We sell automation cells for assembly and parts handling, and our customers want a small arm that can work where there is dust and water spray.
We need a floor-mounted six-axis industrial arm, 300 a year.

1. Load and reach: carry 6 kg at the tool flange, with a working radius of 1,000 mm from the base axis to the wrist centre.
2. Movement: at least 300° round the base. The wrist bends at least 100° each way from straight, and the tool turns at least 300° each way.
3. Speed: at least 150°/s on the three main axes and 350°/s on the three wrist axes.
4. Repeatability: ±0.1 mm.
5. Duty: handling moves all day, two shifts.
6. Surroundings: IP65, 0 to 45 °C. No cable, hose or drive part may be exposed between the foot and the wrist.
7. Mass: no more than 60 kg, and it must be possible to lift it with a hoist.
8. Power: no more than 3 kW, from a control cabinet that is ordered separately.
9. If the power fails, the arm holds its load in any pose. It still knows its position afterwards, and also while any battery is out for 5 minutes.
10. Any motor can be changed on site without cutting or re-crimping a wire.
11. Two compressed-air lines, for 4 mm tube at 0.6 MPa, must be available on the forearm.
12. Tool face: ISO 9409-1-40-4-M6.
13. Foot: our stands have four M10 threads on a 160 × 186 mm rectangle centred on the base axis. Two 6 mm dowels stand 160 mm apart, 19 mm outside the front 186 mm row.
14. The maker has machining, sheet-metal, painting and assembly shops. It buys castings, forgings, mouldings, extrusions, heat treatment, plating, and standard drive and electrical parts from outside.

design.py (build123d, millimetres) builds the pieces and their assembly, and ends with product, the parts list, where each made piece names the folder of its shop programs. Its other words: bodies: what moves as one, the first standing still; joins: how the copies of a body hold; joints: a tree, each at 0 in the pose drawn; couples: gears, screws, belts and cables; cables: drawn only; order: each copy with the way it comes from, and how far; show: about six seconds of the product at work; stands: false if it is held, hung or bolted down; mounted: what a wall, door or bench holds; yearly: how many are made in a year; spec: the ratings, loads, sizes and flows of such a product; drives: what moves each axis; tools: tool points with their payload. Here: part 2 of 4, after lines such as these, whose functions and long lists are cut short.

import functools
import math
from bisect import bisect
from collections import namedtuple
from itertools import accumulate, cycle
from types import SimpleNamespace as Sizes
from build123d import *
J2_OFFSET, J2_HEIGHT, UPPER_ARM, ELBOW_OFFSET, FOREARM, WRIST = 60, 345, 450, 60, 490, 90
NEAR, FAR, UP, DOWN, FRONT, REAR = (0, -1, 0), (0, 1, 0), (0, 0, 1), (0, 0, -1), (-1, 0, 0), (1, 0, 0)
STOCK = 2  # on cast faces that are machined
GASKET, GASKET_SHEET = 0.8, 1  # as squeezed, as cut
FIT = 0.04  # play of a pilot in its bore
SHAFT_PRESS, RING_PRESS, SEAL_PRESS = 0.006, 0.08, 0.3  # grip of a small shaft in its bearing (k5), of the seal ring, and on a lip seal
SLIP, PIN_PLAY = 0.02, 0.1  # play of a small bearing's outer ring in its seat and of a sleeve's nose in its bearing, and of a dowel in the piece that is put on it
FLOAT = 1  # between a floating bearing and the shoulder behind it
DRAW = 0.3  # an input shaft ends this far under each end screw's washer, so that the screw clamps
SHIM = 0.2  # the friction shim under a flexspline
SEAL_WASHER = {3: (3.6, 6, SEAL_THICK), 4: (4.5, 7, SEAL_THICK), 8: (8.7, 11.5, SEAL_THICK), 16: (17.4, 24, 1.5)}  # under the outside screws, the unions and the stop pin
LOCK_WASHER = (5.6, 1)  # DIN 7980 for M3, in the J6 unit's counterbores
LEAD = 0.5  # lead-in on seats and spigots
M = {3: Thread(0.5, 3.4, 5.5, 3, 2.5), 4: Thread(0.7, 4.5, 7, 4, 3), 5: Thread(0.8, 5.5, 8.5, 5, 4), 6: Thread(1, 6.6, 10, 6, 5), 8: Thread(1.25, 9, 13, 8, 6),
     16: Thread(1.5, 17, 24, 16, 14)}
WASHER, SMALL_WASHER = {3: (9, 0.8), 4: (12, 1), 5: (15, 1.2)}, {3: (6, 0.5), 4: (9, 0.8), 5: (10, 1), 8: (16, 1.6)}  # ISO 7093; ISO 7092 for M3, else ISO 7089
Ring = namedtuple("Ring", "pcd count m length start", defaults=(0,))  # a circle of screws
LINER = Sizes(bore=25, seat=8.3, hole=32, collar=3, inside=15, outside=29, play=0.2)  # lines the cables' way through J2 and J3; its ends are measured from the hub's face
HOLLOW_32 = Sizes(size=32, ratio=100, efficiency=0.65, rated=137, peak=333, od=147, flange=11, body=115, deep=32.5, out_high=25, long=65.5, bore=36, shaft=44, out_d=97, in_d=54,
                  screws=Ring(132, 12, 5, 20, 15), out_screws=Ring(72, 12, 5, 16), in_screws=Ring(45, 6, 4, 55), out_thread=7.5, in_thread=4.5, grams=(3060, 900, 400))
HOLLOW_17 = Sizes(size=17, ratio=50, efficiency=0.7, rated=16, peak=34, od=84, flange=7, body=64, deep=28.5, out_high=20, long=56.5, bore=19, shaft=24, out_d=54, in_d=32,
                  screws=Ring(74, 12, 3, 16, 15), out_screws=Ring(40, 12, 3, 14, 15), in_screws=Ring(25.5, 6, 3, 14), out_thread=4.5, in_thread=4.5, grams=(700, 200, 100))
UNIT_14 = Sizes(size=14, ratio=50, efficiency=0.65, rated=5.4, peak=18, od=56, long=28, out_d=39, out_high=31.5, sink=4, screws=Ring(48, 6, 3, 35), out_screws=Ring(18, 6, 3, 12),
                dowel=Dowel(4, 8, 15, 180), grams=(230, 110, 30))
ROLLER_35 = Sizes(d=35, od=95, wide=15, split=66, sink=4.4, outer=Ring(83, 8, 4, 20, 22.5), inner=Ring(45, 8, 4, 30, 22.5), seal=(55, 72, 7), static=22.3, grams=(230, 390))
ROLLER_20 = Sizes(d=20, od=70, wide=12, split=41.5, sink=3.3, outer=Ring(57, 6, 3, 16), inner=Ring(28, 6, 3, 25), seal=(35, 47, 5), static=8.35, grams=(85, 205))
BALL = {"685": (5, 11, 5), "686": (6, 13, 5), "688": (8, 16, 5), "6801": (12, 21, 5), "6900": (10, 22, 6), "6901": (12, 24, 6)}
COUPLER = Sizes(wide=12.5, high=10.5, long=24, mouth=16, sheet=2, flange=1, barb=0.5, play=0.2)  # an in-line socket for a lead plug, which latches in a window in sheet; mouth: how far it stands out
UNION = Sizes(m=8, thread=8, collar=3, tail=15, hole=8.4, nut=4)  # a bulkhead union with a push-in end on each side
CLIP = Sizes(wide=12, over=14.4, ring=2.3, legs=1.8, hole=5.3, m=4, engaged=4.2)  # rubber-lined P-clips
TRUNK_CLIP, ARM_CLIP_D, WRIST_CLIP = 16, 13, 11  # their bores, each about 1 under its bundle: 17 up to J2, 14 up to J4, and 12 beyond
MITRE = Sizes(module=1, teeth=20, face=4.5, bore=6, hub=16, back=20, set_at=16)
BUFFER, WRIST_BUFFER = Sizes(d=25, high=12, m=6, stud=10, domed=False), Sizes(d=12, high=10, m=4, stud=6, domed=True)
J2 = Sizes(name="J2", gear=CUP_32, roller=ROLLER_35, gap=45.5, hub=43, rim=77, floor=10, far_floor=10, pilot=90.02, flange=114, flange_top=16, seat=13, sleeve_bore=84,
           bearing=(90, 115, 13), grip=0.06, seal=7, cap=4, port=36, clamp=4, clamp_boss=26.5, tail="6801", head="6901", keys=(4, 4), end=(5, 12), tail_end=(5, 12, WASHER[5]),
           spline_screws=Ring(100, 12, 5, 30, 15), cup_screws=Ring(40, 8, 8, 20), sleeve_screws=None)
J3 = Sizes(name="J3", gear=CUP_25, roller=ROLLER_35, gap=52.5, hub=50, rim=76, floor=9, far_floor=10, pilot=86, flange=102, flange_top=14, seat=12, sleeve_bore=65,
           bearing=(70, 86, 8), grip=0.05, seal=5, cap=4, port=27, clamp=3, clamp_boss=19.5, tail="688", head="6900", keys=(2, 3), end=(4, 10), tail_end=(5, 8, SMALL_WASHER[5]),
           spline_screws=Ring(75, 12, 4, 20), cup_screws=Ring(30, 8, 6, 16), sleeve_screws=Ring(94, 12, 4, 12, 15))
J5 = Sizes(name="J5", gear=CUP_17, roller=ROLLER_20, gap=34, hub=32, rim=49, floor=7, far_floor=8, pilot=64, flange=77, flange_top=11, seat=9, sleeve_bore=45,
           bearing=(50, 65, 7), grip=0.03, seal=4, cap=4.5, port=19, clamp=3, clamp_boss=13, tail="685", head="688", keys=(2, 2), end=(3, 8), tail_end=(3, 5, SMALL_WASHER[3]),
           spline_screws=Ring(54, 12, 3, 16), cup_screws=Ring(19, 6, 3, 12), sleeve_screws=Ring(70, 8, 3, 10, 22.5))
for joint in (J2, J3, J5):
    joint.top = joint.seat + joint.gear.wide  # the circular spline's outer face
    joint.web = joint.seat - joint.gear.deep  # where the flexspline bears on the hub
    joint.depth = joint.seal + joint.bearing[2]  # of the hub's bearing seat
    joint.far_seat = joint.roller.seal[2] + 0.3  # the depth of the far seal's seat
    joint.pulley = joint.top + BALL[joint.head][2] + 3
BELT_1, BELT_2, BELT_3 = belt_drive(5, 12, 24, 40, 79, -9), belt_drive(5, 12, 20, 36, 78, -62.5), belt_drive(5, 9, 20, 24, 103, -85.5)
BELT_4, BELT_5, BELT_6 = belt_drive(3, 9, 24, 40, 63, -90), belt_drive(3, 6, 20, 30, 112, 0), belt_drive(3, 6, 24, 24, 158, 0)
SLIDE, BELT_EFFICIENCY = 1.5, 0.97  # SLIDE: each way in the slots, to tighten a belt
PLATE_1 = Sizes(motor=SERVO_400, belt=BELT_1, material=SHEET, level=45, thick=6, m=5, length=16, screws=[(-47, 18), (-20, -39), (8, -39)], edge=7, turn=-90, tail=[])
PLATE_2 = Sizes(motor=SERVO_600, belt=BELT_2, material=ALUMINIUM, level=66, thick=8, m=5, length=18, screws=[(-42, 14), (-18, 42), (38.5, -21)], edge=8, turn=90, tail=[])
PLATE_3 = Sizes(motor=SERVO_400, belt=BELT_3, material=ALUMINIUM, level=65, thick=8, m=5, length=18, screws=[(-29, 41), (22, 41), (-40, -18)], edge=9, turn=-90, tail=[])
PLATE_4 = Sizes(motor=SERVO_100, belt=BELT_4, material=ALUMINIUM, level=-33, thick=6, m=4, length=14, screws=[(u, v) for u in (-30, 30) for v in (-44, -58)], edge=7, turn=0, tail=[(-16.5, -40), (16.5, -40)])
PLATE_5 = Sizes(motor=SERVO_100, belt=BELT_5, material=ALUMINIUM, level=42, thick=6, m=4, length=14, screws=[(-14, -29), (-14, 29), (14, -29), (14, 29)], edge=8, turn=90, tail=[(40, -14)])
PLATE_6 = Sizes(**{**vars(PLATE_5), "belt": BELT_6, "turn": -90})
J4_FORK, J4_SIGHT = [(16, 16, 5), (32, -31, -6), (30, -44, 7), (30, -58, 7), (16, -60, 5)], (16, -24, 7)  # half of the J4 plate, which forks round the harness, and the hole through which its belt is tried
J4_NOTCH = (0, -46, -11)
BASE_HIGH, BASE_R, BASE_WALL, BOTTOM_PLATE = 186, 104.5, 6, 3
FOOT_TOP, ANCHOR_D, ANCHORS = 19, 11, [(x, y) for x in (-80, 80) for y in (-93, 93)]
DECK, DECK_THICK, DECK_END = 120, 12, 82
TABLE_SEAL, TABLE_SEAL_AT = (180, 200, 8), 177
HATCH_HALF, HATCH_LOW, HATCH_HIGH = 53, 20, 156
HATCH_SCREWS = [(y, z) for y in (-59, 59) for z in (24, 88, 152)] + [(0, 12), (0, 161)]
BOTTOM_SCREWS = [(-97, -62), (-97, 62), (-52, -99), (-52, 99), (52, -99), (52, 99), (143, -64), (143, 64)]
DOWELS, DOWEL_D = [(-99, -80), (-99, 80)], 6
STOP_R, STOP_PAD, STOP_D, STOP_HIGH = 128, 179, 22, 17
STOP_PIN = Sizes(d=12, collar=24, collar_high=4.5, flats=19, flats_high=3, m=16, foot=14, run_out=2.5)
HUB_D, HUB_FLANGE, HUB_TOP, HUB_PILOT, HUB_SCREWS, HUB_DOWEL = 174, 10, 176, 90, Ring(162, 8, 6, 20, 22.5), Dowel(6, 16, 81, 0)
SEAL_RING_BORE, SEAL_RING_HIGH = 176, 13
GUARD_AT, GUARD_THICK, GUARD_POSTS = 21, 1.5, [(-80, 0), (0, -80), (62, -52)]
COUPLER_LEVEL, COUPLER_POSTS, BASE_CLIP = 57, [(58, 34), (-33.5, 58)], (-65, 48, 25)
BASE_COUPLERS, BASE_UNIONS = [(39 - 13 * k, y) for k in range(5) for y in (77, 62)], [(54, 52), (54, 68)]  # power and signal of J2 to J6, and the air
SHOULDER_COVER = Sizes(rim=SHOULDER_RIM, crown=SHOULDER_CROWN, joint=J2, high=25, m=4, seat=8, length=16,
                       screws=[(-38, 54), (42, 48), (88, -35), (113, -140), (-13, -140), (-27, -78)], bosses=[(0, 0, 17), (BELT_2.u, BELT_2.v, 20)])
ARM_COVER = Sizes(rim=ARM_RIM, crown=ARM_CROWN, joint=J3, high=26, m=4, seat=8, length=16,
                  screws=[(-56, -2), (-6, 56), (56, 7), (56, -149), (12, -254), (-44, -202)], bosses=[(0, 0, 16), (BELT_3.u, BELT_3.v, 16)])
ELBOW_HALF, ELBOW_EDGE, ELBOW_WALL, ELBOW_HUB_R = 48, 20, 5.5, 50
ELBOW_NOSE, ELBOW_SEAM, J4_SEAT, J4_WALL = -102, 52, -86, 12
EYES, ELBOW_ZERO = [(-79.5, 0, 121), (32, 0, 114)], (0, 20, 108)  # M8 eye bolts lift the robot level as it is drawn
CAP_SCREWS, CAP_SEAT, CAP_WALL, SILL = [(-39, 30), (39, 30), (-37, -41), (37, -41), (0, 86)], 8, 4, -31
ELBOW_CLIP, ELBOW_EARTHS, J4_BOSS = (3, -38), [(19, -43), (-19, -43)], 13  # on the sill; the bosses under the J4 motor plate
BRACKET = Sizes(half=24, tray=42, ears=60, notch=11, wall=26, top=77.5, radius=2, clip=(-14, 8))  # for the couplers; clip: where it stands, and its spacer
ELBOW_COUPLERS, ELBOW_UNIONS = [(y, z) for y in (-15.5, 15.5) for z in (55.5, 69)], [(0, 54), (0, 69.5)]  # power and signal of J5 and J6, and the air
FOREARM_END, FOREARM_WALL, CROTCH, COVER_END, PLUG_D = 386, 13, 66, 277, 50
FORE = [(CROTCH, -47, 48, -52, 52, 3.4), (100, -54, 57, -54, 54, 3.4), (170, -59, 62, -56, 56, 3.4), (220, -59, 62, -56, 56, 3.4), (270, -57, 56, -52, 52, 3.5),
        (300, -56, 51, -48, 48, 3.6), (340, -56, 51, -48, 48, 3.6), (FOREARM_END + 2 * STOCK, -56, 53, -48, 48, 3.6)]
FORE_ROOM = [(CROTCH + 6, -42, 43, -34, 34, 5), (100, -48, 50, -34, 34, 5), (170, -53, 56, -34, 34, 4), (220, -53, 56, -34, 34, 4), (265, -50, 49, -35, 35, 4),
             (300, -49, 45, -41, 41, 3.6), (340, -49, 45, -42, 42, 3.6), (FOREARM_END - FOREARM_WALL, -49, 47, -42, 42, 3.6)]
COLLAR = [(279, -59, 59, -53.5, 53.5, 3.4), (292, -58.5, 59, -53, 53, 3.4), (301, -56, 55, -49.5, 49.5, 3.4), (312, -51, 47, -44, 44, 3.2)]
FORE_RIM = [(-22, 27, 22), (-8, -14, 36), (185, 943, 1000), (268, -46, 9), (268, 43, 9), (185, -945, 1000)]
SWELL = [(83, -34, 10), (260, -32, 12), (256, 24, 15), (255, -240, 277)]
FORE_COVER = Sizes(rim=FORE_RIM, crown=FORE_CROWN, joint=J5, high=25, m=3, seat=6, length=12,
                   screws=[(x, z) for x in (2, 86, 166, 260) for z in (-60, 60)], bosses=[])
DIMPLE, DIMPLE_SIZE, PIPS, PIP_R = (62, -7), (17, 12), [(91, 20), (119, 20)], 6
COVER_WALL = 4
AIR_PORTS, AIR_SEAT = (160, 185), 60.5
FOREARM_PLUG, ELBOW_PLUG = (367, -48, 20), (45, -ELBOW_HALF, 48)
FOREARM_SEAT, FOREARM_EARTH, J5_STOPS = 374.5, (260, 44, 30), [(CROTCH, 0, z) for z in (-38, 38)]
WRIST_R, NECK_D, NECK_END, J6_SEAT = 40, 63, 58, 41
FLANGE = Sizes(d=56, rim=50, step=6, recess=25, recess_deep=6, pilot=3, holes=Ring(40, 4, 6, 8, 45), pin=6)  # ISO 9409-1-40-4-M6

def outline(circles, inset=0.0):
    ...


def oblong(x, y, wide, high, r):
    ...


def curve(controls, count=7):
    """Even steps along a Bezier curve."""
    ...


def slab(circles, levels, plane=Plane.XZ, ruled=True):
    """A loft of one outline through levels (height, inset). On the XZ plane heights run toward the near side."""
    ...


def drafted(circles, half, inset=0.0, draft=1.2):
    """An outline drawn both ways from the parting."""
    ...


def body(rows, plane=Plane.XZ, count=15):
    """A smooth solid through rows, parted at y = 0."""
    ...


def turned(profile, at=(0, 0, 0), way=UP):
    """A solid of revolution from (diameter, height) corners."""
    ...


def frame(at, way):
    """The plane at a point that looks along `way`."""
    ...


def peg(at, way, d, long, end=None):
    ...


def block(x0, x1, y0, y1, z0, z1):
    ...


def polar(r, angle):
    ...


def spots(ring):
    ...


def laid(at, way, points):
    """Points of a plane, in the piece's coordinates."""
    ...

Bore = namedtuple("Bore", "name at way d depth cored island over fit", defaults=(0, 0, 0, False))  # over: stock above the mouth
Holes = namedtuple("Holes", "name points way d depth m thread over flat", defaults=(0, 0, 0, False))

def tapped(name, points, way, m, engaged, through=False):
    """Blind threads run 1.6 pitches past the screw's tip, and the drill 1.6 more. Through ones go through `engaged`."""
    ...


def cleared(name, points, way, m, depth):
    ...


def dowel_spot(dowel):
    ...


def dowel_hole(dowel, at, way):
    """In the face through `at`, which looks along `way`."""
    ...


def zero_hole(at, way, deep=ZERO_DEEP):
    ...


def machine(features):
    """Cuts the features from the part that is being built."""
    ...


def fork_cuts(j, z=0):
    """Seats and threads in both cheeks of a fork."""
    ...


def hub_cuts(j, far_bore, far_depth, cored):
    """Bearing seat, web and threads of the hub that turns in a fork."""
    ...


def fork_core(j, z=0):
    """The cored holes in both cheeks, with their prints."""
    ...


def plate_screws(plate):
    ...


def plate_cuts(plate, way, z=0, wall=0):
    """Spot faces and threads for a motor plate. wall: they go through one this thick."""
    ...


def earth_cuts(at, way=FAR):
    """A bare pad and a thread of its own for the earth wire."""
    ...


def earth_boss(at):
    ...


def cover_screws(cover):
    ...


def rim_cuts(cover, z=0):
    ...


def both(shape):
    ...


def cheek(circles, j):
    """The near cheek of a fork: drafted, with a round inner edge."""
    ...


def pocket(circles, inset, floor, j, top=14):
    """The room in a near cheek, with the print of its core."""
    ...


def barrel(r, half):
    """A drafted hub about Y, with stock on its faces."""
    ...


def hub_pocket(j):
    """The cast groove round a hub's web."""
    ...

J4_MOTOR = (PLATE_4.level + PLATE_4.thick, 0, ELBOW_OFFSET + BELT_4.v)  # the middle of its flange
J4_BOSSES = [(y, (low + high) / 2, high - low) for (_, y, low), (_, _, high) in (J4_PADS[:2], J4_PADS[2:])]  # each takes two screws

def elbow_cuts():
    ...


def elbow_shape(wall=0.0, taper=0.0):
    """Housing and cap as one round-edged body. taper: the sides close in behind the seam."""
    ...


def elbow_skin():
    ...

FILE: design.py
@functools.cache
def elbow_room():
    """Open toward the cap, with holes for the J4 gear and the J3 cables"""
    with BuildPart() as room:
        add(elbow_shape(ELBOW_WALL))
        add(block(J4_SEAT + J4_WALL, ELBOW_SEAM + 22, -60, 60, -80, 130), mode=Mode.INTERSECT)
        add(peg((0, J3.depth + 8 - J3.hub, 0), NEAR, J3.bearing[1] + 11, 30), mode=Mode.SUBTRACT)
        add(peg((0, J3.depth + 11 - J3.hub, 0), NEAR, J3.gear.boss + 2, 5, J3.gear.boss + 10), mode=Mode.SUBTRACT)
        add([peg((x, y, z - deep), UP, d, deep, d + 1) for (x, y, z), deep, d in ((EYES[1], 22, 17), (ELBOW_ZERO, 10, 11))], mode=Mode.SUBTRACT)
        add(peg((0, J3.hub - 13, 0), FAR, J3.roller.inner.pcd + 14, 20), mode=Mode.SUBTRACT)
        add(block(ELBOW_SEAM - 13, 100, -60, 60, -80, SILL), mode=Mode.SUBTRACT)
        add([peg((ELBOW_SEAM - 14, y, z), REAR, 13, 50) for y, z in CAP_SCREWS], mode=Mode.SUBTRACT)
        add(block(ELBOW_SEAM - 13, 100, -5, 5, CAP_SCREWS[-1][1], 120), mode=Mode.SUBTRACT)
        add(block(ELBOW_SEAM - 5, 100, -60, 60, CAP_SCREWS[-1][1] + 1, 120), mode=Mode.SUBTRACT)
        for y, z, apart in J4_BOSSES:  # each has a web to its side wall
            back, wall = PLATE_4.level - J4_BOSS, math.copysign(ELBOW_HALF, y)
            add(slab(oblong(y, z, J4_BOSS, apart + J4_BOSS, 6), [(back, 0), (PLATE_4.level + STOCK, 0.3)], Plane.YZ), mode=Mode.SUBTRACT)
            add(block(back + 1, PLATE_4.level - 2.5, *sorted((y, wall)), z - apart / 2 - 4, z + apart / 2 + 4), mode=Mode.SUBTRACT)
        add(peg((0, 20, 0), FAR, LINER.hole - 4, J3.hub, LINER.hole - 5))
        add(peg((J4_SEAT + J4_WALL + 2, 0, ELBOW_OFFSET), FRONT, HOLLOW_17.body - 5, 52))
        add(peg((J4_SEAT - STOCK, 0, ELBOW_OFFSET), FRONT, HOLLOW_17.od - 4, 35))
    return room.part


def make_elbow():
    with BuildPart() as elbow:
        add(elbow_skin())
        add(elbow_room(), mode=Mode.SUBTRACT)
        add([block(-130, ELBOW_NOSE, -60, 60, -80, 140), block(ELBOW_SEAM, 100, -60, 60, -80, 140)], mode=Mode.SUBTRACT)
        add(both(peg((0, J3.hub, 0), FAR, 2 * ELBOW_HUB_R + 4, 10)), mode=Mode.SUBTRACT)
        machine(elbow_cuts())
    return elbow.part


def elbow_cap_cuts():
    rim = ELBOW_SEAM
    return [cleared("screw holes", [(rim, y, z) for y, z in CAP_SCREWS], FRONT, 4, CAP_SEAT + 1),
            Holes("scallops", [(rim + CAP_SEAT, y, z) for y, z in CAP_SCREWS], REAR, 10, 0, over=30, flat=True)]


def elbow_cap_skin():
    with BuildPart() as cap:
        add(elbow_shape(0, 0.035))
        add(block(-200, ELBOW_SEAM, -60, 60, -80, 140), mode=Mode.SUBTRACT)
    return cap.part


def elbow_cap_room():
    with BuildPart() as room:
        add(elbow_shape(CAP_WALL, 0.035))
        add([peg((ELBOW_SEAM - 10, y, z), REAR, 15, 60, 20) for y, z in CAP_SCREWS], mode=Mode.SUBTRACT)
        for y, z in CAP_SCREWS[2::-2]:  # webs from the bosses to the walls
            add(both(block(ELBOW_SEAM - 10, 110, -60, y, z - (6 if z > 0 else 30), z + 6)), mode=Mode.SUBTRACT)
        add(block(-200, ELBOW_SEAM - 0.5, -60, 60, -80, 140), mode=Mode.SUBTRACT)
    return room.part


def make_elbow_cap():
    with BuildPart() as cap:
        add(elbow_cap_skin())
        add(elbow_cap_room(), mode=Mode.SUBTRACT)
        machine(elbow_cap_cuts())
    return cap.part


# ================================================================ forearm
J4_OUTPUT = FOREARM + J4_SEAT - HOLLOW_17.out_high  # the gear's output face, seen from J5
J4_SLEEVE = Sizes(d=17.8, bore=15, long=71, flange=32, play=0.15, seat=5, hole=28, ring=(27, 2.5))  # an O-ring, squeezed by a fifth against the gear's output, holds its flange in the seat
FOREARM_JIG = [*(tapped("buffer stud", [at], FRONT, WRIST_BUFFER.m, WRIST_BUFFER.stud) for at in J5_STOPS),
               zero_hole((FOREARM_END - 7, 50.5, 0), FAR), zero_hole((-14, 43, 50), UP)]  # drilled in a jig
FOREARM_SPOT_FACE = Holes("screw seat", [(FOREARM_SEAT, 0, 0)], FRONT, 47, 0, over=3.8, flat=True)  # back-faced through the hole in the end wall


def forearm_cuts():
    h, end, inner = HOLLOW_17, (FOREARM_END, 0, 0), FOREARM_SEAT
    return [*fork_cuts(J5), *rim_cuts(FORE_COVER), *plate_cuts(PLATE_5, NEAR, wall=10), *plate_cuts(PLATE_6, FAR, wall=10), *earth_cuts(FOREARM_EARTH),
            Bore("output pilot", end, REAR, h.out_d, FOREARM_END - J4_OUTPUT, fit=True),
            Bore("sleeve seat", (J4_OUTPUT, 0, 0), REAR, J4_SLEEVE.flange, J4_SLEEVE.seat, fit=True),
            Bore("cable hole", (J4_OUTPUT - J4_SLEEVE.seat, 0, 0), REAR, J4_SLEEVE.hole, J4_OUTPUT - J4_SLEEVE.seat - inner + 3),
            cleared("output screws", laid((J4_OUTPUT, 0, 0), REAR, spots(h.out_screws)), REAR, 3, J4_OUTPUT - inner + 1.5),
            tapped("test port", [FOREARM_PLUG], NEAR, 6, 8, True)._replace(over=1),
            Holes("air port seats", [(x, 0, AIR_SEAT) for x in AIR_PORTS], UP, 14, 0, over=3, flat=True),
            tapped("air ports", [(x, 0, AIR_SEAT) for x in AIR_PORTS], UP, 8, 6, True)]


@functools.cache
def forearm_skin():
    with BuildPart() as skin:
        add(body(FORE) & drafted(oblong(0, 0, 2 * (FOREARM_END + STOCK + 1), 200, 5), 70, draft=1.05))
        add(both(block(0, COVER_END + 1, J5.rim + STOCK - 0.5, 80, -80, 80)), mode=Mode.SUBTRACT)
        add(body(COLLAR, count=6))
        add(both(cheek(FORE_RIM, J5)))
    return skin.part


@functools.cache
def forearm_room():
    """The motors' room and the tube, both cheek pockets, and the driver hole in the fork"""
    with BuildPart() as room:
        for plate, way in ((PLATE_5, NEAR), (PLATE_6, FAR)):
            shape = pocket(FORE_RIM, 8, J5.gap + 6.5, J5)
            add(shape if way == NEAR else shape.mirror(Plane.XZ))
            add([peg((x, way[1] * J5.gap, z), way, 12, plate.level + STOCK - J5.gap, 11) for x, z in plate_screws(plate)], mode=Mode.SUBTRACT)
        add([peg((0, -J5.gap, 0), NEAR, J5.flange + 9, J5.floor + STOCK), peg((0, J5.gap, 0), FAR, J5.roller.od + 16, J5.far_floor + 5), earth_boss(FOREARM_EARTH)], mode=Mode.SUBTRACT)
        add(body(FORE_ROOM))
        add([peg((x, y, z + math.copysign(3, z)), REAR, 18, 13, 16) for x, y, z in J5_STOPS], mode=Mode.SUBTRACT)  # so that the buffers' threads are blind
        add(slab(oblong((BELT_5.u + BELT_6.u + 26) / 2, 0, BELT_6.u - BELT_5.u + 76, 44, 5), [(-J5.rim, 0), (J5.rim, 0)]))
        for belt, side in ((BELT_5, -1), (BELT_6, 1)):  # a finger's way to each motor's plugs
            add(slab(oblong(belt.u, 26, 34, 30, 5), sorted([(side * 20, 0), (side * (J5.rim - 1), 0)])))
        add(peg((CROTCH + 10, 0, 0), FRONT, PLUG_D, 30))
        add(fork_core(J5))
    return room.part


def make_forearm():
    with BuildPart() as forearm:
        add(forearm_skin())
        add(forearm_room(), mode=Mode.SUBTRACT)
        add(both(block(-60, COVER_END + 1.5, J5.rim, 80, -80, 80)), mode=Mode.SUBTRACT)
        add(block(FOREARM_END, 400, -80, 80, -80, 80), mode=Mode.SUBTRACT)
        machine([*forearm_cuts(), FOREARM_SPOT_FACE, *FOREARM_JIG])
    return forearm.part


# ================================================================ wrist body
CROSS_BORE, GEAR_ROOM, J6_ZERO_ANGLE = 22, 23, 30
WRIST_JIG = [zero_hole((0, 15, WRIST_R - 0.3), UP), zero_hole((*polar(NECK_D / 2, J6_ZERO_ANGLE), 4 - J6_SEAT), (*polar(1, J6_ZERO_ANGLE), 0), 4)]  # drilled in a jig


def wrist_cuts():
    seat = (0, 0, -J6_SEAT)
    return [*hub_cuts(J5, CROSS_BORE, J5.hub + 8, 0),
            Bore("gear unit seat", (0, 0, -NECK_END), DOWN, UNIT_14.od, NECK_END - J6_SEAT, fit=True),
            Holes("gear room", [seat], DOWN, GEAR_ROOM, J6_SEAT - 4, flat=True),
            tapped("gear unit screws", laid(seat, DOWN, spots(UNIT_14.screws)), DOWN, 3, UNIT_14.screws.length - LOCK_WASHER[1] - UNIT_14.long + UNIT_14.sink - 3)]


@functools.cache
def wrist_skin():
    with BuildPart() as skin:
        add(barrel(WRIST_R, J5.hub))
        add(peg((0, 0, -10), DOWN, NECK_D, NECK_END) & drafted(oblong(0, 0, 100, 2 * (NECK_END + STOCK), 5), J5.hub + STOCK))
        fillet(skin.edges(Select.NEW), 1.5)
        add(hub_pocket(J5), mode=Mode.SUBTRACT)
    return skin.part


def make_wrist_body():
    with BuildPart() as wrist:
        add(wrist_skin())
        add([*both(block(-50, 50, J5.hub, 50, -50, 50)), block(-50, 50, -50, 50, -80, -NECK_END)], mode=Mode.SUBTRACT)
        machine([*wrist_cuts(), *WRIST_JIG])
    return wrist.part


# ================================================================ side covers: rim on z = 0, crown up
BOSS_HIGH, SWELL_HIGH, DIMPLE_DEEP = 3.5, 4, 2.5


def dome(cover, wall=0.0, below=0.0):
    """From the rim's outline over to the crown's. With a wall: the room under it."""
    wires = []
    for high, blend, inset, drop in curve([(0, 0, 1, 0), (0.5, 0.045, 1, 0), (0.88, 0.1, 1.1, 0.9), (1, 1, 0.4, 1)], 8):
        circles = [tuple(a + (b - a) * blend for a, b in zip(p, q)) for p, q in zip(cover.rim, cover.crown)]
        wires.append(Plane.XY.offset(high * cover.high - drop * wall - below * (1 - high)) * outline(circles, inset * wall))
    return Solid.make_loft(wires)


def button(x, y, r, low, top, edge):
    return turned([(0, low), (2 * r + 1, low), (2 * r, top - edge), (2 * r - 0.8 * edge, top - 0.3 * edge), (2 * r - 2.4 * edge, top), (0, top)], (x, y, 0))


def dish(a, b, low, high):
    """An oval dimple."""
    return Solid.make_loft([Plane((*DIMPLE, z)) * Wire.make_ellipse(a - less, b - less) for z, less in ((low, 5), ((low + high) / 2, 1.5), (high, -1))])


def cover_cuts(cover, hand):
    points, m = [(x, hand * y) for x, y in cover_screws(cover)], cover.m
    return [cleared("screw holes", [(x, y, 0) for x, y in points], DOWN, m, cover.seat + 1),
            Holes("scallops", [(x, y, cover.seat) for x, y in points], UP, 2 * m + 2, 0, over=cover.high - cover.seat, flat=True)]


def handed(shape, hand):
    """hand: 1 for the near side, -1 for the far side"""
    return shape if hand > 0 else shape.mirror(Plane.XZ)


def cover_room(cover, hand):
    top, inner = cover.high, cover.high - COVER_WALL
    with BuildPart() as room:
        add(dome(cover, COVER_WALL, 0.5))
        add([peg((x, y, -1), UP, 4 * cover.m, top + 1, 4 * cover.m + 2) for x, y in cover_screws(cover)], mode=Mode.SUBTRACT)
        for x, y, r in cover.bosses:
            add(button(x, y, r - COVER_WALL, inner - 2, inner + BOSS_HIGH, 1.5))
        if cover is FORE_COVER:
            add(slab(SWELL, [(inner - 4, 5), (inner + SWELL_HIGH, 15)], Plane.XY))
            add(dish(DIMPLE_SIZE[0] + 3, DIMPLE_SIZE[1] + 3, inner - DIMPLE_DEEP, inner + 1), mode=Mode.SUBTRACT)
    return handed(room.part, hand)


def cover_skin(cover, hand):
    top = cover.high
    with BuildPart() as shell:
        add(dome(cover))
        for x, y, r in cover.bosses:
            add(button(x, y, r, top - 3, top + BOSS_HIGH, 2))
        if cover is FORE_COVER:
            add(slab(SWELL, curve([(top - 4, 0.5), (top + SWELL_HIGH - 1, 4), (top + SWELL_HIGH, 14)], 5), Plane.XY, False))
            add([button(x, y, PIP_R, top - 2, top + 2, 1.5) for x, y in PIPS])
            add(dish(*DIMPLE_SIZE, top - DIMPLE_DEEP, top + 0.5), mode=Mode.SUBTRACT)
    return handed(shell.part, hand)


def side_cover(cover, hand):
    with BuildPart() as part:
        add(cover_skin(cover, hand))
        add(cover_room(cover, hand), mode=Mode.SUBTRACT)
        machine(cover_cuts(cover, hand))
    return part.part


def make_shoulder_belt_cover():
    return side_cover(SHOULDER_COVER, 1)


def make_shoulder_cable_cover():
    return side_cover(SHOULDER_COVER, -1)


def make_arm_belt_cover():
    return side_cover(ARM_COVER, 1)


def make_arm_cable_cover():
    return side_cover(ARM_COVER, -1)


def make_forearm_near_cover():
    return side_cover(FORE_COVER, 1)


def make_forearm_far_cover():
    return side_cover(FORE_COVER, -1)


# ================================================================ turned pieces, all hidden but the flange
Turning = namedtuple("Turning", "profile cuts slots", defaults=((), ()))  # profile: (diameter, height) corners, anticlockwise
Slot = namedtuple("Slot", "low high wide floor")  # a keyway, or with no width a flat, on the +X side
KEY_DEPTH = {2: 1.2, 3: 1.8, 4: 2.5, 5: 3}  # DIN 6885, in the shaft
PULLEY_RECESS = 3


def broken(profile, size=0.4):
    """The profile with a chamfer on each outside corner."""
    out = []
    for a, b, c in zip(profile[-1:] + profile, profile, profile[1:] + profile[:1]):
        p, q, r = (Vector(d / 2, z) for d, z in (a, b, c))
        square = abs((q - p).normalized().dot((r - q).normalized())) < 0.01
        if b[0] and square and (q - p).cross(r - q).Z > 0 and min((q - p).length, (r - q).length) > 1.5 * size:
            out += [(round(2 * v.X, 3), round(v.Y, 3)) for v in (q + (p - q).normalized() * size, q + (r - q).normalized() * size)]
        else:
            out.append(b)
    return out


def lathed(turning, edge=0.4):
    with BuildPart() as part:
        with BuildSketch(Plane.XZ):
            Polygon(*[(d / 2, z) for d, z in broken(turning.profile, edge)], align=None)
        revolve(axis=Axis.Z)
        machine(turning.cuts)
        for slot in turning.slots:
            with BuildSketch(Plane.YZ.offset(slot.floor)):
                with Locations((0, (slot.low + slot.high) / 2)):
                    if slot.wide:
                        SlotOverall(slot.high - slot.low, slot.wide, rotation=90)
                    else:
                        Rectangle(20, slot.high - slot.low)
            extrude(amount=10, mode=Mode.SUBTRACT)
    return part.part


def on(z, ring):
    return [(x, y, z) for x, y in spots(ring)]


def sleeve(j):
    """Carries the hub's ball bearing on its nose and the circular spline in its flange."""
    nose, tip, g, ring = j.bearing[0] - SLIP, j.hub - j.gap - j.depth, j.gear, j.spline_screws
    pilot = max(j.pilot - FIT, nose)
    step = [(nose, 0), (pilot, 0)] if pilot > nose else []
    profile = [(j.sleeve_bore, tip), (nose - 2, tip), (nose, tip + 1.5), *step, (pilot, j.floor), (j.flange, j.floor), (j.flange, j.flange_top), (g.od, j.flange_top), (g.od, j.seat), (j.sleeve_bore, j.seat)]
    if not j.sleeve_screws:
        return Turning(profile, [cleared("spline screws", on(j.seat, ring), UP, ring.m, j.seat - j.floor)])
    return Turning(profile, [tapped("spline screws", on(j.seat, ring), UP, ring.m, ring.length - j.cap - g.wide),
                             cleared("flange screws", on(j.flange_top, j.sleeve_screws), UP, j.sleeve_screws.m, j.flange_top - j.floor)])


def tail_top(j):
    return j.seat - j.gear.hub_high - 1


def clamp(j):
    """Centres the flexspline on the hub, spreads its screws' load and holds the input shaft's tail bearing."""
    g, (_, od, wide), top, low = j.gear, BALL[j.tail], tail_top(j), j.web + j.gear.boss_high
    od, floor, (m, _, washer) = od + SLIP, top - wide - FLOAT, j.tail_end  # the tail bearing floats
    recess = floor - washer[1] - M[m].high  # for the head of the shaft's tail screw
    profile = [(0, j.web - 3), (g.bore - FIT, j.web - 3), (g.bore - FIT, low), (g.boss, low), (g.boss, low + j.clamp), (j.clamp_boss, low + j.clamp), (j.clamp_boss, top),
               (od, top), (od, floor), (round(od) - 2, floor), (round(od) - 2, recess), (0, recess)]
    return Turning(profile, [cleared("screws", on(low, j.cup_screws), DOWN, j.cup_screws.m, j.clamp)._replace(flat=True)])


def grease_port(j):
    return polar(j.port, 165)


def input_cap(j):
    g, (_, od, wide), top = j.gear, BALL[j.head], j.top + j.cap
    relief, lip = round(g.teeth_d) + 2, j.top + 1 + wide
    profile = [(od + SLIP, j.top + 1), (relief, j.top + 1), (relief, j.top), (g.od, j.top), (g.od, j.top - 2), (g.od + 3.4, j.top - 2), (g.od + 3.4, top), (od + 8, top), (od + 8, lip + 1.5),
               (od - 3, lip + 1.5), (od - 3, lip), (od + SLIP, lip)]
    return Turning(profile, [cleared("screws", on(top, j.spline_screws), UP, j.spline_screws.m, j.cap)._replace(flat=True), tapped("grease port", [(*grease_port(j), top)], UP, 4, j.cap - 1, True)])


def inner_ring(code):
    """The outside of a small bearing's inner ring."""
    d, od, _ = BALL[code]
    return round(d + 0.32 * (od - d), 1)

def input_shaft(j, belt):
    (tail, _, wide), head, (m, length), (tail_m, tail_length, washer) = BALL[j.tail], BALL[j.head][0], j.end, j.tail_end
    low, end, collar = tail_top(j) - wide + DRAW, j.pulley + belt.wide - PULLEY_RECESS - DRAW, inner_ring(j.head) - 0.2
    journal, slip = j.top + 1 + BALL[j.head][2], head - FIT / 2
    profile = [(0, low), (tail + SHAFT_PRESS, low), (tail + SHAFT_PRESS, j.top - 0.3), (collar, j.top - 0.3), (collar, j.top + 1),
               (head + SHAFT_PRESS, j.top + 1), (head + SHAFT_PRESS, journal), (slip, journal + LEAD), (slip, end), (0, end)]
    ways = [(j.top - 2 - 3 * j.keys[0] - 2, j.top - 2, j.keys[0], tail), (end - 1 - 2 * j.keys[1] - 2, end - 1, j.keys[1], head)]
    threads = [tapped("end screw", [(0, 0, end)], UP, m, length - WASHER[m][1] - DRAW), tapped("tail screw", [(0, 0, low)], DOWN, tail_m, tail_length - washer[1] - DRAW)]
    return Turning(profile, threads, [Slot(a, b, key, d / 2 - KEY_DEPTH[key]) for a, b, key, d in ways])


def cable_bush():
    """Joins a hub to the inner ring of its crossed roller bearing; the cables run through it. z = 0 is the hub's face."""
    r, long = ROLLER_35, J2.gap - J2.hub + J2.far_floor
    d, top = r.d - FIT, long + r.wide - 3
    return Turning([(29, -4), (31, -5), (d, -5), (d, 0), (r.seal[0] - 2, 0), (r.seal[0], 2.5), (r.seal[0], long), (d, long), (d, top), (32, top), (29, top - 2.5)], [cleared("screws", on(long, r.inner), UP, r.inner.m, long)])


def cable_liner():
    """Keeps the cables off the hub and the bush, which shut its collar in. z = 0 is the hub's face."""
    n, collar, end = LINER, ROLLER_35.d - 0.3, LINER.hole - 0.4
    nose, back = 29 - n.play, n.collar - n.seat
    return Turning([(n.bore, 5 - n.inside), (n.bore + 1.5, 2 - n.inside), (n.bore + 4.5, -n.inside), (end, -n.inside), (end, -n.seat), (collar, -n.seat), (collar, back), (nose, back),
                    (nose, n.outside), (n.bore + 2, n.outside), (n.bore + 0.6, n.outside - 1), (n.bore, n.outside - 3)])


CROSS_TOP = J5.gap + J5.far_floor + 8  # the cross shaft's outer bearing ends here
GEAR_BEARING = MITRE.back + 1  # and the bearings next to the mitre gears begin here


def cartridge_bore(top):
    _, od, wide = BALL["686"]
    seat, floor = od + SLIP, top - wide - 0.2  # only the bearing next to the gear meets a shoulder
    return [(seat, top), (seat, floor), (od - 2, floor), (od - 2, GEAR_BEARING + wide), (seat, GEAR_BEARING + wide), (seat, GEAR_BEARING)]


def cross_cartridge():
    """The wrist's far journal, with the J6 cross shaft inside. z = 0 is the wrist centre."""
    r, nose, face = ROLLER_20, CROSS_BORE - FIT, J5.gap + J5.far_floor
    profile = [(nose, GEAR_BEARING), (nose, J5.hub), (r.seal[0] - 1.6, J5.hub), (r.seal[0], J5.hub + 2), (r.seal[0], face), (r.d - FIT, face), (r.d - FIT, CROSS_TOP), *cartridge_bore(CROSS_TOP)]
    return Turning(profile, [cleared("screws", on(face, r.inner), UP, r.inner.m, face - J5.hub)])


J6_FACE = J6_SEAT + 3  # the gear unit's back


def pinion_cartridge():
    d = UNIT_14.od - FIT
    profile = [(GEAR_ROOM - 1, GEAR_BEARING), (GEAR_ROOM - 1, J6_SEAT), (d, J6_SEAT), (d, J6_FACE), *cartridge_bore(J6_FACE)]
    return Turning(profile, [cleared("screws", on(J6_FACE, UNIT_14.screws), UP, 3, J6_FACE - J6_SEAT)])


def mitre_shaft(top, end, flat):
    """From the mitre gear through two bearings, with a flat for each set screw."""
    d, _, wide = BALL["686"]
    tight, slip = d + SHAFT_PRESS, d - FIT / 2
    profile = [(0, 9), (slip, 9), (slip, GEAR_BEARING - LEAD), (tight, GEAR_BEARING), (tight, GEAR_BEARING + wide), (d + 2, GEAR_BEARING + wide), (d + 2, top - wide), (tight, top - wide), (tight, top),
               (slip, top + LEAD), (slip, end), (0, end)]
    return Turning(profile, (), [Slot(z - 2.5, z + 2.5, 0, d / 2 - 0.5) for z in (MITRE.set_at, flat)])


def cross_shaft():
    return mitre_shaft(CROSS_TOP, J5.gap + J5.pulley + BELT_6.wide, J5.gap + J5.pulley - 2)


def pinion_shaft():
    return mitre_shaft(J6_FACE, J6_FACE + 15, J6_FACE + 10.5)


FLANGE_BACK, FLANGE_SEAT = J6_FACE + UNIT_14.out_high, WRIST - FLANGE.recess_deep - 3.2


def tool_flange():
    """z = 0 is the wrist centre."""
    f, u, floor = FLANGE, UNIT_14, WRIST - FLANGE.recess_deep
    profile = [(0, FLANGE_BACK), (u.out_d, FLANGE_BACK), (u.out_d, FLANGE_BACK - f.pilot), (f.d, FLANGE_BACK - f.pilot), (f.d, WRIST - f.step), (f.rim, WRIST - f.step),
               (f.rim, WRIST), (f.recess, WRIST), (f.recess, floor), (0, floor)]
    return Turning(profile, [Holes("counterbores", on(floor, u.out_screws), UP, 6, floor - FLANGE_SEAT, flat=True), cleared("screws", on(FLANGE_SEAT, u.out_screws), UP, 3, FLANGE_SEAT - FLANGE_BACK),
                             tapped("tool screws", on(WRIST, f.holes), UP, f.holes.m, f.holes.length), Holes("pin hole, reamed", [(f.holes.pcd / 2, 0, WRIST)], UP, f.pin, 9),
                             dowel_hole(u.dowel, (0, 0, FLANGE_BACK), DOWN), zero_hole((*polar(f.d / 2, -J6_ZERO_ANGLE), FLANGE_BACK + 3), (*polar(1, -J6_ZERO_ANGLE), 0), 4)])


J1_OUTPUT, J1_INPUT = DECK + HOLLOW_32.out_high, DECK + HOLLOW_32.out_high + 1 - HOLLOW_32.long
HUB_FLOOR, J1_PULLEY, J1_PULLEY_SINK, J1_SLEEVE_SCREWS = J1_OUTPUT + 10, 23, 6.3, Ring(52, 3, 3, 10, 15)


def turntable_hub():
    """z = 0 is the floor under the base."""
    h, under = HOLLOW_32, HUB_TOP - HUB_FLANGE
    profile = [(34.2, J1_OUTPUT + 2), (h.shaft + 2, J1_OUTPUT + 2), (h.shaft + 2, J1_OUTPUT), (h.out_d, J1_OUTPUT), (h.out_d, J1_OUTPUT - 2), (108, J1_OUTPUT - 2), (108, under - 5), (118, under), (HUB_D, under),
               (HUB_D, HUB_TOP), (HUB_PILOT - FIT, HUB_TOP), (HUB_PILOT - FIT, HUB_TOP + 4), (84, HUB_TOP + 4), (84, HUB_FLOOR), (34.2, HUB_FLOOR)]
    return Turning(profile, [cleared("output screws", on(J1_OUTPUT, h.out_screws), DOWN, 5, HUB_FLOOR - J1_OUTPUT), tapped("sleeve screws", on(J1_OUTPUT, J1_SLEEVE_SCREWS), DOWN, 3, HUB_FLOOR - J1_OUTPUT, True),
                             cleared("shoulder screws", on(under, HUB_SCREWS), DOWN, HUB_SCREWS.m, HUB_FLANGE),
                             Holes("shoulder's dowel hole, reamed", [(*dowel_spot(HUB_DOWEL), under)], DOWN, HUB_DOWEL.d, HUB_FLANGE + 1)])


def seal_ring():
    """The hard, ground track of the J1 lip seal, shrunk on the shoulder. z = 0 is its lower end, which leads the lip on at 20 degrees."""
    d, bore = TABLE_SEAL[0], SEAL_RING_BORE - RING_PRESS
    return Turning([(bore, 0), (d - 1.8, 0), (d, 2.5), (d, SEAL_RING_HIGH), (bore, SEAL_RING_HIGH)])


def pulley_spacer():
    h, low = HOLLOW_32, J1_PULLEY + BELT_1.wide
    profile = [(h.bore, low - 4), (39 - FIT, low - 4), (39 - FIT, low), (58, low), (58, J1_INPUT + 3), (h.in_d, J1_INPUT + 3), (h.in_d, J1_INPUT), (h.bore, J1_INPUT)]
    return Turning(profile, [cleared("screws", on(J1_INPUT, h.in_screws), UP, 4, J1_INPUT - low)])


def cable_sleeve(d, bore, long, flange, cuts=()):
    """Keeps the cables off a spinning hollow shaft. z = 0 is under its flange."""
    return Turning([(bore, -long), (d, -long), (d, 0), (flange, 0), (flange, 3), (bore + 3, 3), (bore, 1)], cuts)


def j1_cable_sleeve():
    return cable_sleeve(34, 29, HUB_FLOOR - J1_PULLEY + 3, 60, [cleared("screws", on(3, J1_SLEEVE_SCREWS), UP, 3, 3)])


def j4_cable_sleeve():
    return cable_sleeve(J4_SLEEVE.d, J4_SLEEVE.bore, J4_SLEEVE.long, J4_SLEEVE.flange - J4_SLEEVE.play)


def stop_pin():
    """z = 0 is under its collar."""
    p, top = STOP_PIN, STOP_PIN.collar_high + STOP_HIGH
    return Turning([(0, -p.foot), (p.m - 2, -p.foot), (p.m, 1 - p.foot), (p.m, 0), (p.collar, 0), (p.collar, p.collar_high), (p.d, p.collar_high), (p.d, top - 1), (p.d - 2, top), (0, top)])


def make_j2_sleeve():
    return lathed(sleeve(J2))


def make_j2_flexspline_clamp():
    return lathed(clamp(J2))


def make_j2_input_cap():
    return lathed(input_cap(J2))


def make_j2_input_shaft():
    return lathed(input_shaft(J2, BELT_2))


def make_j3_sleeve():
    return lathed(sleeve(J3))


def make_j3_flexspline_clamp():
    return lathed(clamp(J3))


def make_j3_input_cap():
    return lathed(input_cap(J3))


def make_j3_input_shaft():
    return lathed(input_shaft(J3, BELT_3))


def make_j5_sleeve():
    return lathed(sleeve(J5))


def make_j5_flexspline_clamp():
    return lathed(clamp(J5))


def make_j5_input_cap():
    return lathed(input_cap(J5))


def make_j5_input_shaft():
    return lathed(input_shaft(J5, BELT_5))


def make_cable_bush():
    return lathed(cable_bush())


def make_cable_liner():
    return lathed(cable_liner())


def make_cross_shaft_cartridge():
    return lathed(cross_cartridge())


def make_pinion_cartridge():
    return lathed(pinion_cartridge())


def make_j6_cross_shaft():
    return lathed(cross_shaft())


def make_j6_pinion_shaft():
    return lathed(pinion_shaft())


def make_tool_flange():
    return lathed(tool_flange())


def make_turntable_hub():
    return lathed(turntable_hub())


def make_pulley_spacer():
    return lathed(pulley_spacer())


def make_j1_cable_sleeve():
    return lathed(j1_cable_sleeve())


def make_j4_cable_sleeve():
    return lathed(j4_cable_sleeve())


def make_seal_ring():
    return lathed(seal_ring())


def make_stop_pin():
    p = STOP_PIN
    with BuildPart() as pin:
        add(lathed(stop_pin()))
        with BuildSketch(Plane.XY.offset(p.collar_high)):  # the collar stays whole under its flats, for the seal washer
            with GridLocations(p.flats + p.collar, 1, 2, 1):
                Rectangle(p.collar, p.collar)
        extrude(amount=-p.flats_high, mode=Mode.SUBTRACT)
    return pin.part


STOP_BORE = STOP_PIN.d - 0.2  # the buffer is stretched over its pin


def make_stop_buffer():
    with BuildPart() as buffer:
        with BuildSketch():
            Circle(STOP_D / 2)
            Circle(STOP_BORE / 2, mode=Mode.SUBTRACT)
        extrude(amount=STOP_HIGH)
    return buffer.part


# ================================================================ sheet pieces
def motor_holes(motor, turn=0):
    return [polar(motor.pcd / 2, angle + turn) for angle in motor.holes]


def plate_outline(plate):
    """Round the motor's corners, the slots and the tail."""
    motor, edge = plate.motor, plate.edge
    if plate is PLATE_4:
        return [*((-u, v, r) for u, v, r in J4_FORK), J4_NOTCH, *J4_FORK[::-1]]
    circles = [(*polar(motor.pcd / 2, a), motor.frame / 2 - polar(motor.pcd / 2, 45)[0] + 0.5) for a in (45, 135, 225, 315)] + [(u, v, edge) for u, v in plate.screws + plate.tail]
    circles.sort(key=lambda c: math.atan2(c[1], c[0]))
    reach = lambda c, t: c[0] * math.cos(t) + c[1] * math.sin(t) + c[2]
    outermost = {max(circles, key=lambda c: reach(c, math.radians(t))) for t in range(360)}
    return [c for c in circles if c in outermost]


def slot_width(plate):
    return max(M[plate.m].clear, 0.75 * plate.thick)


def motor_plate(plate):
    motor = plate.motor
    with BuildPart() as part:
        with BuildSketch():
            add(Face(outline(plate_outline(plate))))
            Circle(motor.pilot / 2 + 0.15, mode=Mode.SUBTRACT)
            with Locations(*motor_holes(motor, plate.turn)):
                Circle(motor.m / 2, mode=Mode.SUBTRACT)
            for point in plate.tail:
                with Locations(point):
                    Circle(CLIP.m / 2, mode=Mode.SUBTRACT)
            with Locations(*plate.screws):
                SlotCenterToCenter(2 * SLIDE, slot_width(plate), rotation=plate.belt.angle, mode=Mode.SUBTRACT)
        extrude(amount=plate.thick)
    return part.part


def make_j1_motor_plate():
    return motor_plate(PLATE_1)


def make_j2_motor_plate():
    return motor_plate(PLATE_2)


def make_j3_motor_plate():
    return motor_plate(PLATE_3)


def make_j4_motor_plate():
    with BuildPart() as plate:
        add(motor_plate(PLATE_4))
        with Locations(J4_SIGHT[:2]):
            Hole(J4_SIGHT[2] / 2)
    return plate.part


def make_wrist_motor_plate():
    return motor_plate(PLATE_5)


WINDOW = (COUPLER.wide + COUPLER.play, COUPLER.high + COUPLER.play)
COUPLER_PLATE = [(*COUPLER_POSTS[0], 7), (55, 68, 8.5), (43, 82.5, 4), (-17, 82.5, 4), (*COUPLER_POSTS[1], 7)]
BRACKET_SCREWS = laid(J4_MOTOR, FRONT, PLATE_4.tail)
BRACKET_CLIP = (BRACKET.clip[0], -11 - WRIST_CLIP / 4, BRACKET.tray + COUPLER.sheet)  # so that its loop lies on the J4 axis


def make_coupler_plate():
    """Under the base's deck. It holds the couplers at which the harness is parted, so that the J1 belt can be changed."""
    with BuildPart() as plate:
        with BuildSketch():
            add(Face(outline(COUPLER_PLATE)))
            with Locations(*BASE_COUPLERS):
                Rectangle(*WINDOW[::-1], mode=Mode.SUBTRACT)
            for points, d in ((BASE_UNIONS, UNION.hole), (COUPLER_POSTS, M[4].clear)):
                with Locations(*points):
                    Circle(d / 2, mode=Mode.SUBTRACT)
        extrude(amount=COUPLER.sheet)
    return plate.part


def make_coupler_bracket():
    """In the elbow's coordinates: two ears on the J4 motor plate, a tray for the clip, and a wall for the couplers at which the harness is parted, so that the J4 belt can be changed."""
    b, t, front = BRACKET, COUPLER.sheet, J4_MOTOR[0]
    with BuildPart() as bracket:
        with BuildSketch(Plane.XZ) as side:
            Polygon((front, b.ears), (front, b.tray), (b.wall + t, b.tray), (b.wall + t, b.top), (b.wall, b.top), (b.wall, b.tray + t), (front + t, b.tray + t), (front + t, b.ears), align=None)
            for x, z, r in ((front + t, b.tray + t, 0), (b.wall, b.tray + t, 0), (front, b.tray, t), (b.wall + t, b.tray, t)):
                fillet(side.vertices().sort_by_distance((x, z, 0))[0], b.radius + r)
        extrude(amount=b.half, both=True)
        with BuildSketch(Plane.YZ.offset(front)):
            with Locations((0, b.ears)):
                Circle(b.notch)
            with Locations(*[p[1:] for p in BRACKET_SCREWS]):
                Circle(M[4].clear / 2)
        extrude(amount=t, mode=Mode.SUBTRACT)
        with BuildSketch(Plane.YZ.offset(b.wall)):
            with Locations(*ELBOW_COUPLERS):
                Rectangle(*WINDOW)
            with Locations(*ELBOW_UNIONS):
                Circle(UNION.hole / 2)
        extrude(amount=t, mode=Mode.SUBTRACT)
        with Locations(BRACKET_CLIP):
            Hole(M[CLIP.m].clear / 2, t)
    return bracket.part


BOTTOM = [(-89, -89, 21.5), (76, -91, 19.5), (105.5, -83, -10), (148, -68, 4.5), (148, 68, 4.5), (105.5, 83, -10), (76, 91, 19.5), (-89, 89, 21.5)]
COUNTERSINK = 9


def make_bottom_plate():
    with BuildPart() as plate:
        with BuildSketch():
            add(Face(outline(BOTTOM)))
            with Locations(*ANCHORS):
                Circle(ANCHOR_D / 2 + 0.5, mode=Mode.SUBTRACT)
            with Locations(*DOWELS):
                Circle(DOWEL_D / 2 + 0.5, mode=Mode.SUBTRACT)
        extrude(amount=BOTTOM_PLATE)
        with Locations(*[frame((x, y, 0), DOWN) for x, y in BOTTOM_SCREWS]):
            CounterSinkHole(M[4].clear / 2, COUNTERSINK / 2, counter_sink_angle=90)
    return plate.part


GUARD = [(*GUARD_POSTS[0], 7), (*GUARD_POSTS[1], 7), (BELT_1.u, BELT_1.v, 25), (0, 0, 38)]
GUARD_HOLES = [("cable sleeve", [(0, 0)], 36), ("motor pulley's hub", [(BELT_1.u, BELT_1.v)], 30), ("key for the belt's tension", plate_screws(PLATE_1)[:1], 8), ("screw holes", GUARD_POSTS, M[4].clear)]


def make_harness_guard():
    """Stands still between the J1 pulleys and belt above and the harness below."""
    with BuildPart() as guard:
        with BuildSketch():
            add(Face(outline(GUARD)))
            for _, points, d in GUARD_HOLES:
                with Locations(*points):
                    Circle(d / 2, mode=Mode.SUBTRACT)
        extrude(amount=GUARD_THICK)
    return guard.part


PANEL, PANEL_THICK = oblong(0, 87.5, 134, 163, 5), 3  # seen from behind: y to the right, z up
# Flanges, holes and barrels of shells 24 and 16 to MIL-DTL-26482
MOTOR_SOCKET = Sizes(kind="Motor", shell=24, rating="48 contacts size 16 for 0.2 to 1.5 mm2, 500 V 13 A, earth contact leading", at=(32, 133), flange=42.9, pitch=34.9, rear=36.5, barrel=38, nut=44, cable=12)
ENCODER_SOCKET = Sizes(kind="Encoder", shell=16, rating="26 contacts, 60 V 3 A, shielded", at=(33, 88), flange=31, pitch=24.6, rear=24, barrel=25, nut=32.5, cable=8)
SOCKETS, EARTH = (MOTOR_SOCKET, ENCODER_SOCKET), (0, 146)
HOLDER = Sizes(at=(37, 35), body=18, m=20, flange=26, mouth=17, deep=46)  # for the backup cell, which is changed from outside
BOARD_AT, BOARD_SIZE, BOARD_THICK, STANDOFF = (33, 61), (34, 24), 1.6, 8
STANDOFF_D = 4.2
BOARD_HOLES = [(i * (BOARD_SIZE[0] / 2 - 4), -i * (BOARD_SIZE[1] / 2 - 4)) for i in (-1, 1)]
SOCKET_SCREWS = [(s.at[0] + i * s.pitch / 2, s.at[1] + j * s.pitch / 2) for s in SOCKETS for i in (-1, 1) for j in (-1, 1)]
STANDOFFS = [(BOARD_AT[0] - u, BOARD_AT[1] + v) for u, v in BOARD_HOLES]
PANEL_HOLES = [("screw holes", HATCH_SCREWS, M[4].clear), ("cell holder", [HOLDER.at], HOLDER.m + 0.4), *((f"{s.kind} socket", [s.at], s.rear + 0.4) for s in SOCKETS)]


def make_connector_plate():
    with BuildPart() as plate:
        with BuildSketch():
            add(Face(outline(PANEL)))
            for _, points, d in (*PANEL_HOLES, ("", SOCKET_SCREWS, 3), ("", [EARTH], 4), ("", STANDOFFS, STANDOFF_D)):
                with Locations(*points):
                    Circle(d / 2, mode=Mode.SUBTRACT)
        extrude(amount=PANEL_THICK)
    return plate.part


Gasket = namedtuple("Gasket", "outer outer_inset inner inner_inset holes d")


def cover_gasket(cover):
    return Gasket(cover.rim, 0.3, cover.rim, 2 * cover.m + 0.8, cover_screws(cover), cover.m + 0.2)


def panel_gasket():
    return Gasket(PANEL, 0.3, oblong(0, (HATCH_LOW + HATCH_HIGH) / 2, 2 * HATCH_HALF, HATCH_HIGH - HATCH_LOW, 8), -0.5, HATCH_SCREWS, M[4].clear)


def cap_gasket():
    """Seen from behind. Its window goes round the screw bosses and clear of the clip and the earth tags."""
    side, (_, beside, _, low, top) = [(28, -39, 19.6), (8, 58, 39.5), (14, 75, 31.5), (28, 91, 13.5)], CAP_SCREWS
    window = [(22, -49.5, 3), (*low, -6), (40, -26, 3), (40, 16, 3), (*beside, -6), (40, 44, 3), (27, 88, 11)]
    whole = lambda half, *middle: [*half, *middle, *((-y, z, r) for y, z, r in half[::-1])]
    return Gasket(whole(side), 0, whole(window, (*top, -6)), 0, CAP_SCREWS, 4.2)


def gasket(g):
    with BuildPart() as part:
        with BuildSketch():
            add(Face(outline(g.outer, g.outer_inset), [outline(g.inner, g.inner_inset)]))
            with Locations(*g.holes):
                Circle(g.d / 2, mode=Mode.SUBTRACT)
        extrude(amount=GASKET_SHEET)
    return part.part


def make_shoulder_gasket():
    return gasket(cover_gasket(SHOULDER_COVER))


def make_arm_gasket():
    return gasket(cover_gasket(ARM_COVER))


def make_forearm_gasket():
    return gasket(cover_gasket(FORE_COVER))


def make_cap_gasket():
    return gasket(cap_gasket())


def make_connector_gasket():
    return gasket(panel_gasket())


def make_encoder_board():
    with BuildPart() as board:
        with BuildSketch():
            Rectangle(*BOARD_SIZE)
            with Locations(*BOARD_HOLES):
                Circle(1.6, mode=Mode.SUBTRACT)
        extrude(amount=BOARD_THICK)
    return board.part


# ================================================================ bought pieces, to their catalogue sizes
LOW = (Align.CENTER, Align.CENTER, Align.MIN)


def tube(bore, d, low, high):
    return [(bore, low), (d, low), (d, high), (bore, high)]


def plain(points, way, d, depth):
    return Holes("", points, way, d, depth, flat=True)


def socketed(profile, key, top, deep):
    with BuildPart() as screw:
        add(turned(profile))
        with BuildSketch(Plane.XY.offset(top)):
            RegularPolygon(key / 2, 6, major_radius=False)
        extrude(amount=-deep, mode=Mode.SUBTRACT)
    return screw.part


def make_cap_screw(m, long):
    t, c = M[m], 0.12 * m
    return socketed([(0, -long), (m - 2 * c, -long), (m, c - long), (m, 0), (t.head, 0), (t.head, 0.9 * t.high), (t.head - 0.2 * t.high, t.high), (0, t.high)], t.key, t.high, 0.55 * t.high)


def make_washer_screw(m, long, d, thick):
    """A cap screw with a captive washer; z = 0 is the washer's underside."""
    t, c, top = M[m], 0.12 * m, thick + M[m].high
    profile = [(0, thick - long), (m - 2 * c, thick - long), (m, thick + c - long), (m, 0), (d, 0), (d, thick), (t.head, thick), (t.head, top - 0.1 * t.high), (t.head - 0.2 * t.high, top), (0, top)]
    return socketed(profile, t.key, top, 0.55 * t.high)


def make_countersunk_screw(m, long):
    return socketed([(0, -long), (0.8 * m, -long), (m, 0.1 * m - long), (m, -0.62 * m), (2.24 * m, 0), (0, 0)], 2.5, 0, 0.44 * m)


def make_set_screw(m, long):
    return socketed([(0, -long), (0.76 * m, -long), (m, 0.12 * m - long), (m, 0), (0, 0)], m / 2, 0, 0.4 * long)


def make_ring(bore, d, high, edge=0.3):
    return lathed(Turning(tube(bore, d, 0, high)), edge)


def make_seal(bore, d, wide):
    """Its rubber coat is drawn into the seat, and its lip 0.15 into the shaft."""
    return turned([(bore + 1, 0), (d - 1, 0), (d + SEAL_PRESS, 0.5), (d + SEAL_PRESS, wide - 0.5), (d - 1, wide), (d - 3, wide), (d - 3, 1.4), (bore + 3, 1.4), (bore + 3, wide - 0.6), (bore + 1, wide - 0.6), (bore - 0.3, wide - 1.4), (bore + 1, 1.4)])


def make_seal_washer(m):
    """Its steel ring sets the squeeze of its lip, 0.3. Ring and lip are one rubber solid here"""
    bore, d, t = SEAL_WASHER[m]
    return turned([(bore, 0.3 * t), (bore + 0.4, -0.15), (bore + 0.8, -0.15), (bore + 1.4, 0), (d, 0), (d, t), (bore + 1.4, t), (bore + 0.8, t + 0.15), (bore + 0.4, t + 0.15), (bore, 0.7 * t)])


def make_o_ring(bore, cord):
    with BuildPart() as ring:
        Torus((bore + cord) / 2, cord / 2)
    return ring.part


def make_v_ring(d, wide):
    """Stretched over its seat, with its back on z = 0. Its lip is drawn 0.15 into the face on which it runs."""
    bore, tip = d - 0.2, wide + 0.15
    return turned([(bore, 0), (bore + 8, 0), (bore + 10, 2), (bore + 10, wide - 3.6), (bore + 3, wide - 3.2), (bore + 13, wide - 0.6), (bore + 13, tip), (bore + 11, tip), (bore + 3, wide - 2), (bore, wide - 2)])


def make_friction_shim(j):
    return lathed(Turning(tube(j.gear.bore + 0.4, j.gear.boss, 0, SHIM), [plain(on(SHIM, j.cup_screws), UP, M[j.cup_screws.m].clear, SHIM)]))


def clip_eye(d):
    """The middle of a clip's loop, from under its screw hole. The harness runs along Y."""
    return -11 - d / 4, 0, d / 2 + CLIP.ring


def make_clip(d):
    """Band and lining are one solid here"""
    x, _, z = clip_eye(d)
    with BuildPart() as clip:
        with BuildSketch():
            with Locations(((x + 6) / 2, 0)):
                RectangleRounded(6 - x, CLIP.wide, 4)
            Circle(CLIP.hole / 2, mode=Mode.SUBTRACT)
        extrude(amount=CLIP.legs)
        add(turned(tube(d, d + 2 * CLIP.ring - 0.2, -CLIP.over / 2, CLIP.over / 2), (x, 0, z), FAR))
    return clip.part


def make_key(wide, long):
    with BuildPart() as key:
        with BuildSketch():
            SlotOverall(long, wide)
        extrude(amount=wide)
    return key.part


def make_roller_ring(r, outer):
    """Ordered with both rings counterbored; the stock bearing has a tapped inner ring."""
    ring = r.outer if outer else r.inner
    profile = tube(r.split + 0.1, r.od - FIT, 0, r.wide) if outer else tube(r.d, r.split - 0.1, 0, r.wide)
    return lathed(Turning(profile, [plain(on(r.wide, ring), UP, M[ring.m].clear, r.wide), plain(on(r.wide, ring), UP, M[ring.m].head + 0.6, r.sink)]), 0.6)


def keyway(bore, key):
    return block(0, bore / 2 + key - KEY_DEPTH[key] + 0.1, -key / 2, key / 2, -200, 200)


def make_circular_spline(j):
    """The fine teeth of the bought strain wave gears are smooth faces here"""
    g = j.gear
    return lathed(Turning(tube(1.002 * g.teeth_d, g.od - FIT, 0, g.wide), [plain(on(g.wide, j.spline_screws), UP, M[j.spline_screws.m].clear, g.wide)]), 0.6)


def make_flexspline(j):
    g = j.gear
    d, t, low = 0.993 * g.teeth_d, 0.012 * g.teeth_d, -g.deep
    profile = [(g.bore, low), (g.boss, low), (g.boss, low + t / 2), (d - 8 * t, low + t / 2), (d - t, low + 4 * t), (d - t, -t), (d, 0), (d, g.wide), (d - 3 * t, g.wide),
               (d - 3 * t, low + 4.5 * t), (d - 9 * t, low + 1.5 * t), (g.boss, low + 1.5 * t), (g.boss, low + g.boss_high), (g.bore, low + g.boss_high)]
    with BuildPart() as cup:
        add(turned(profile))
        machine([plain(on(low + g.boss_high, j.cup_screws), UP, M[j.cup_screws.m].clear, g.boss_high)])
    return cup.part


def make_wave_generator(j):
    """Its hub looks into the cup and bears on the tail bearing's inner ring."""
    g, bore, nose = j.gear, BALL[j.tail][0], inner_ring(j.tail) - 0.1
    top, race, ball = g.wide - 0.3, 0.82 * g.teeth_d, 0.07 * g.teeth_d
    profile = [(bore, -g.hub_high - 1), (nose, -g.hub_high - 1), (nose, -g.hub_high), (g.hub, -g.hub_high), (g.hub, 0), (0.95 * g.teeth_d, 0), (0.95 * g.teeth_d, top),
               (race + ball, top), (race + ball, top / 2), (race - ball, top / 2), (race - ball, top), (bore + 1, top), (bore, top - 0.5)]
    with BuildPart() as plug:
        add(turned(profile))
        add(keyway(bore, j.keys[0]), mode=Mode.SUBTRACT)
    return plug.part


def make_hollow_housing(h):
    top, ring = h.out_high - 3, h.screws
    profile = [(h.shaft + 0.4, -h.deep), (h.body - FIT, -h.deep), (h.body - FIT, 0), (h.od, 0), (h.od, h.flange), (h.body, h.flange), (h.body, top), (h.out_d + 0.2, top), (h.out_d + 0.2, 2), (h.shaft + 0.4, 2)]
    return lathed(Turning(profile, [plain(on(h.flange, ring), UP, M[ring.m].clear, h.flange)]), 0.8)


def make_hollow_output(h):
    return lathed(Turning(tube(h.shaft + 0.4, h.out_d - FIT, 2.2, h.out_high), [plain(on(h.out_high, h.out_screws), UP, h.out_screws.m, h.out_thread + 1)]), 0.5)


def make_hollow_input(h):
    low, d = h.out_high + 1 - h.long, h.in_d - FIT
    profile = [(h.bore, low), (d, low), (d, -h.deep - 0.2), (h.shaft, -h.deep - 0.2), (h.shaft, h.out_high + 1), (h.bore, h.out_high + 1)]
    return lathed(Turning(profile, [plain(on(low, h.in_screws), DOWN, h.in_screws.m, h.in_thread + 1)]), 0.5)


def make_unit_housing():
    u = UNIT_14
    profile = [(35.6, 0), (u.od - FIT, 0), (u.od - FIT, u.long), (u.out_d + 0.2, u.long), (u.out_d + 0.2, 19.8), (35.6, 19.8)]
    return lathed(Turning(profile, [plain(on(u.long, u.screws), UP, M[3].clear, u.long), plain(on(u.long, u.screws), UP, 6, u.sink)]), 0.5)
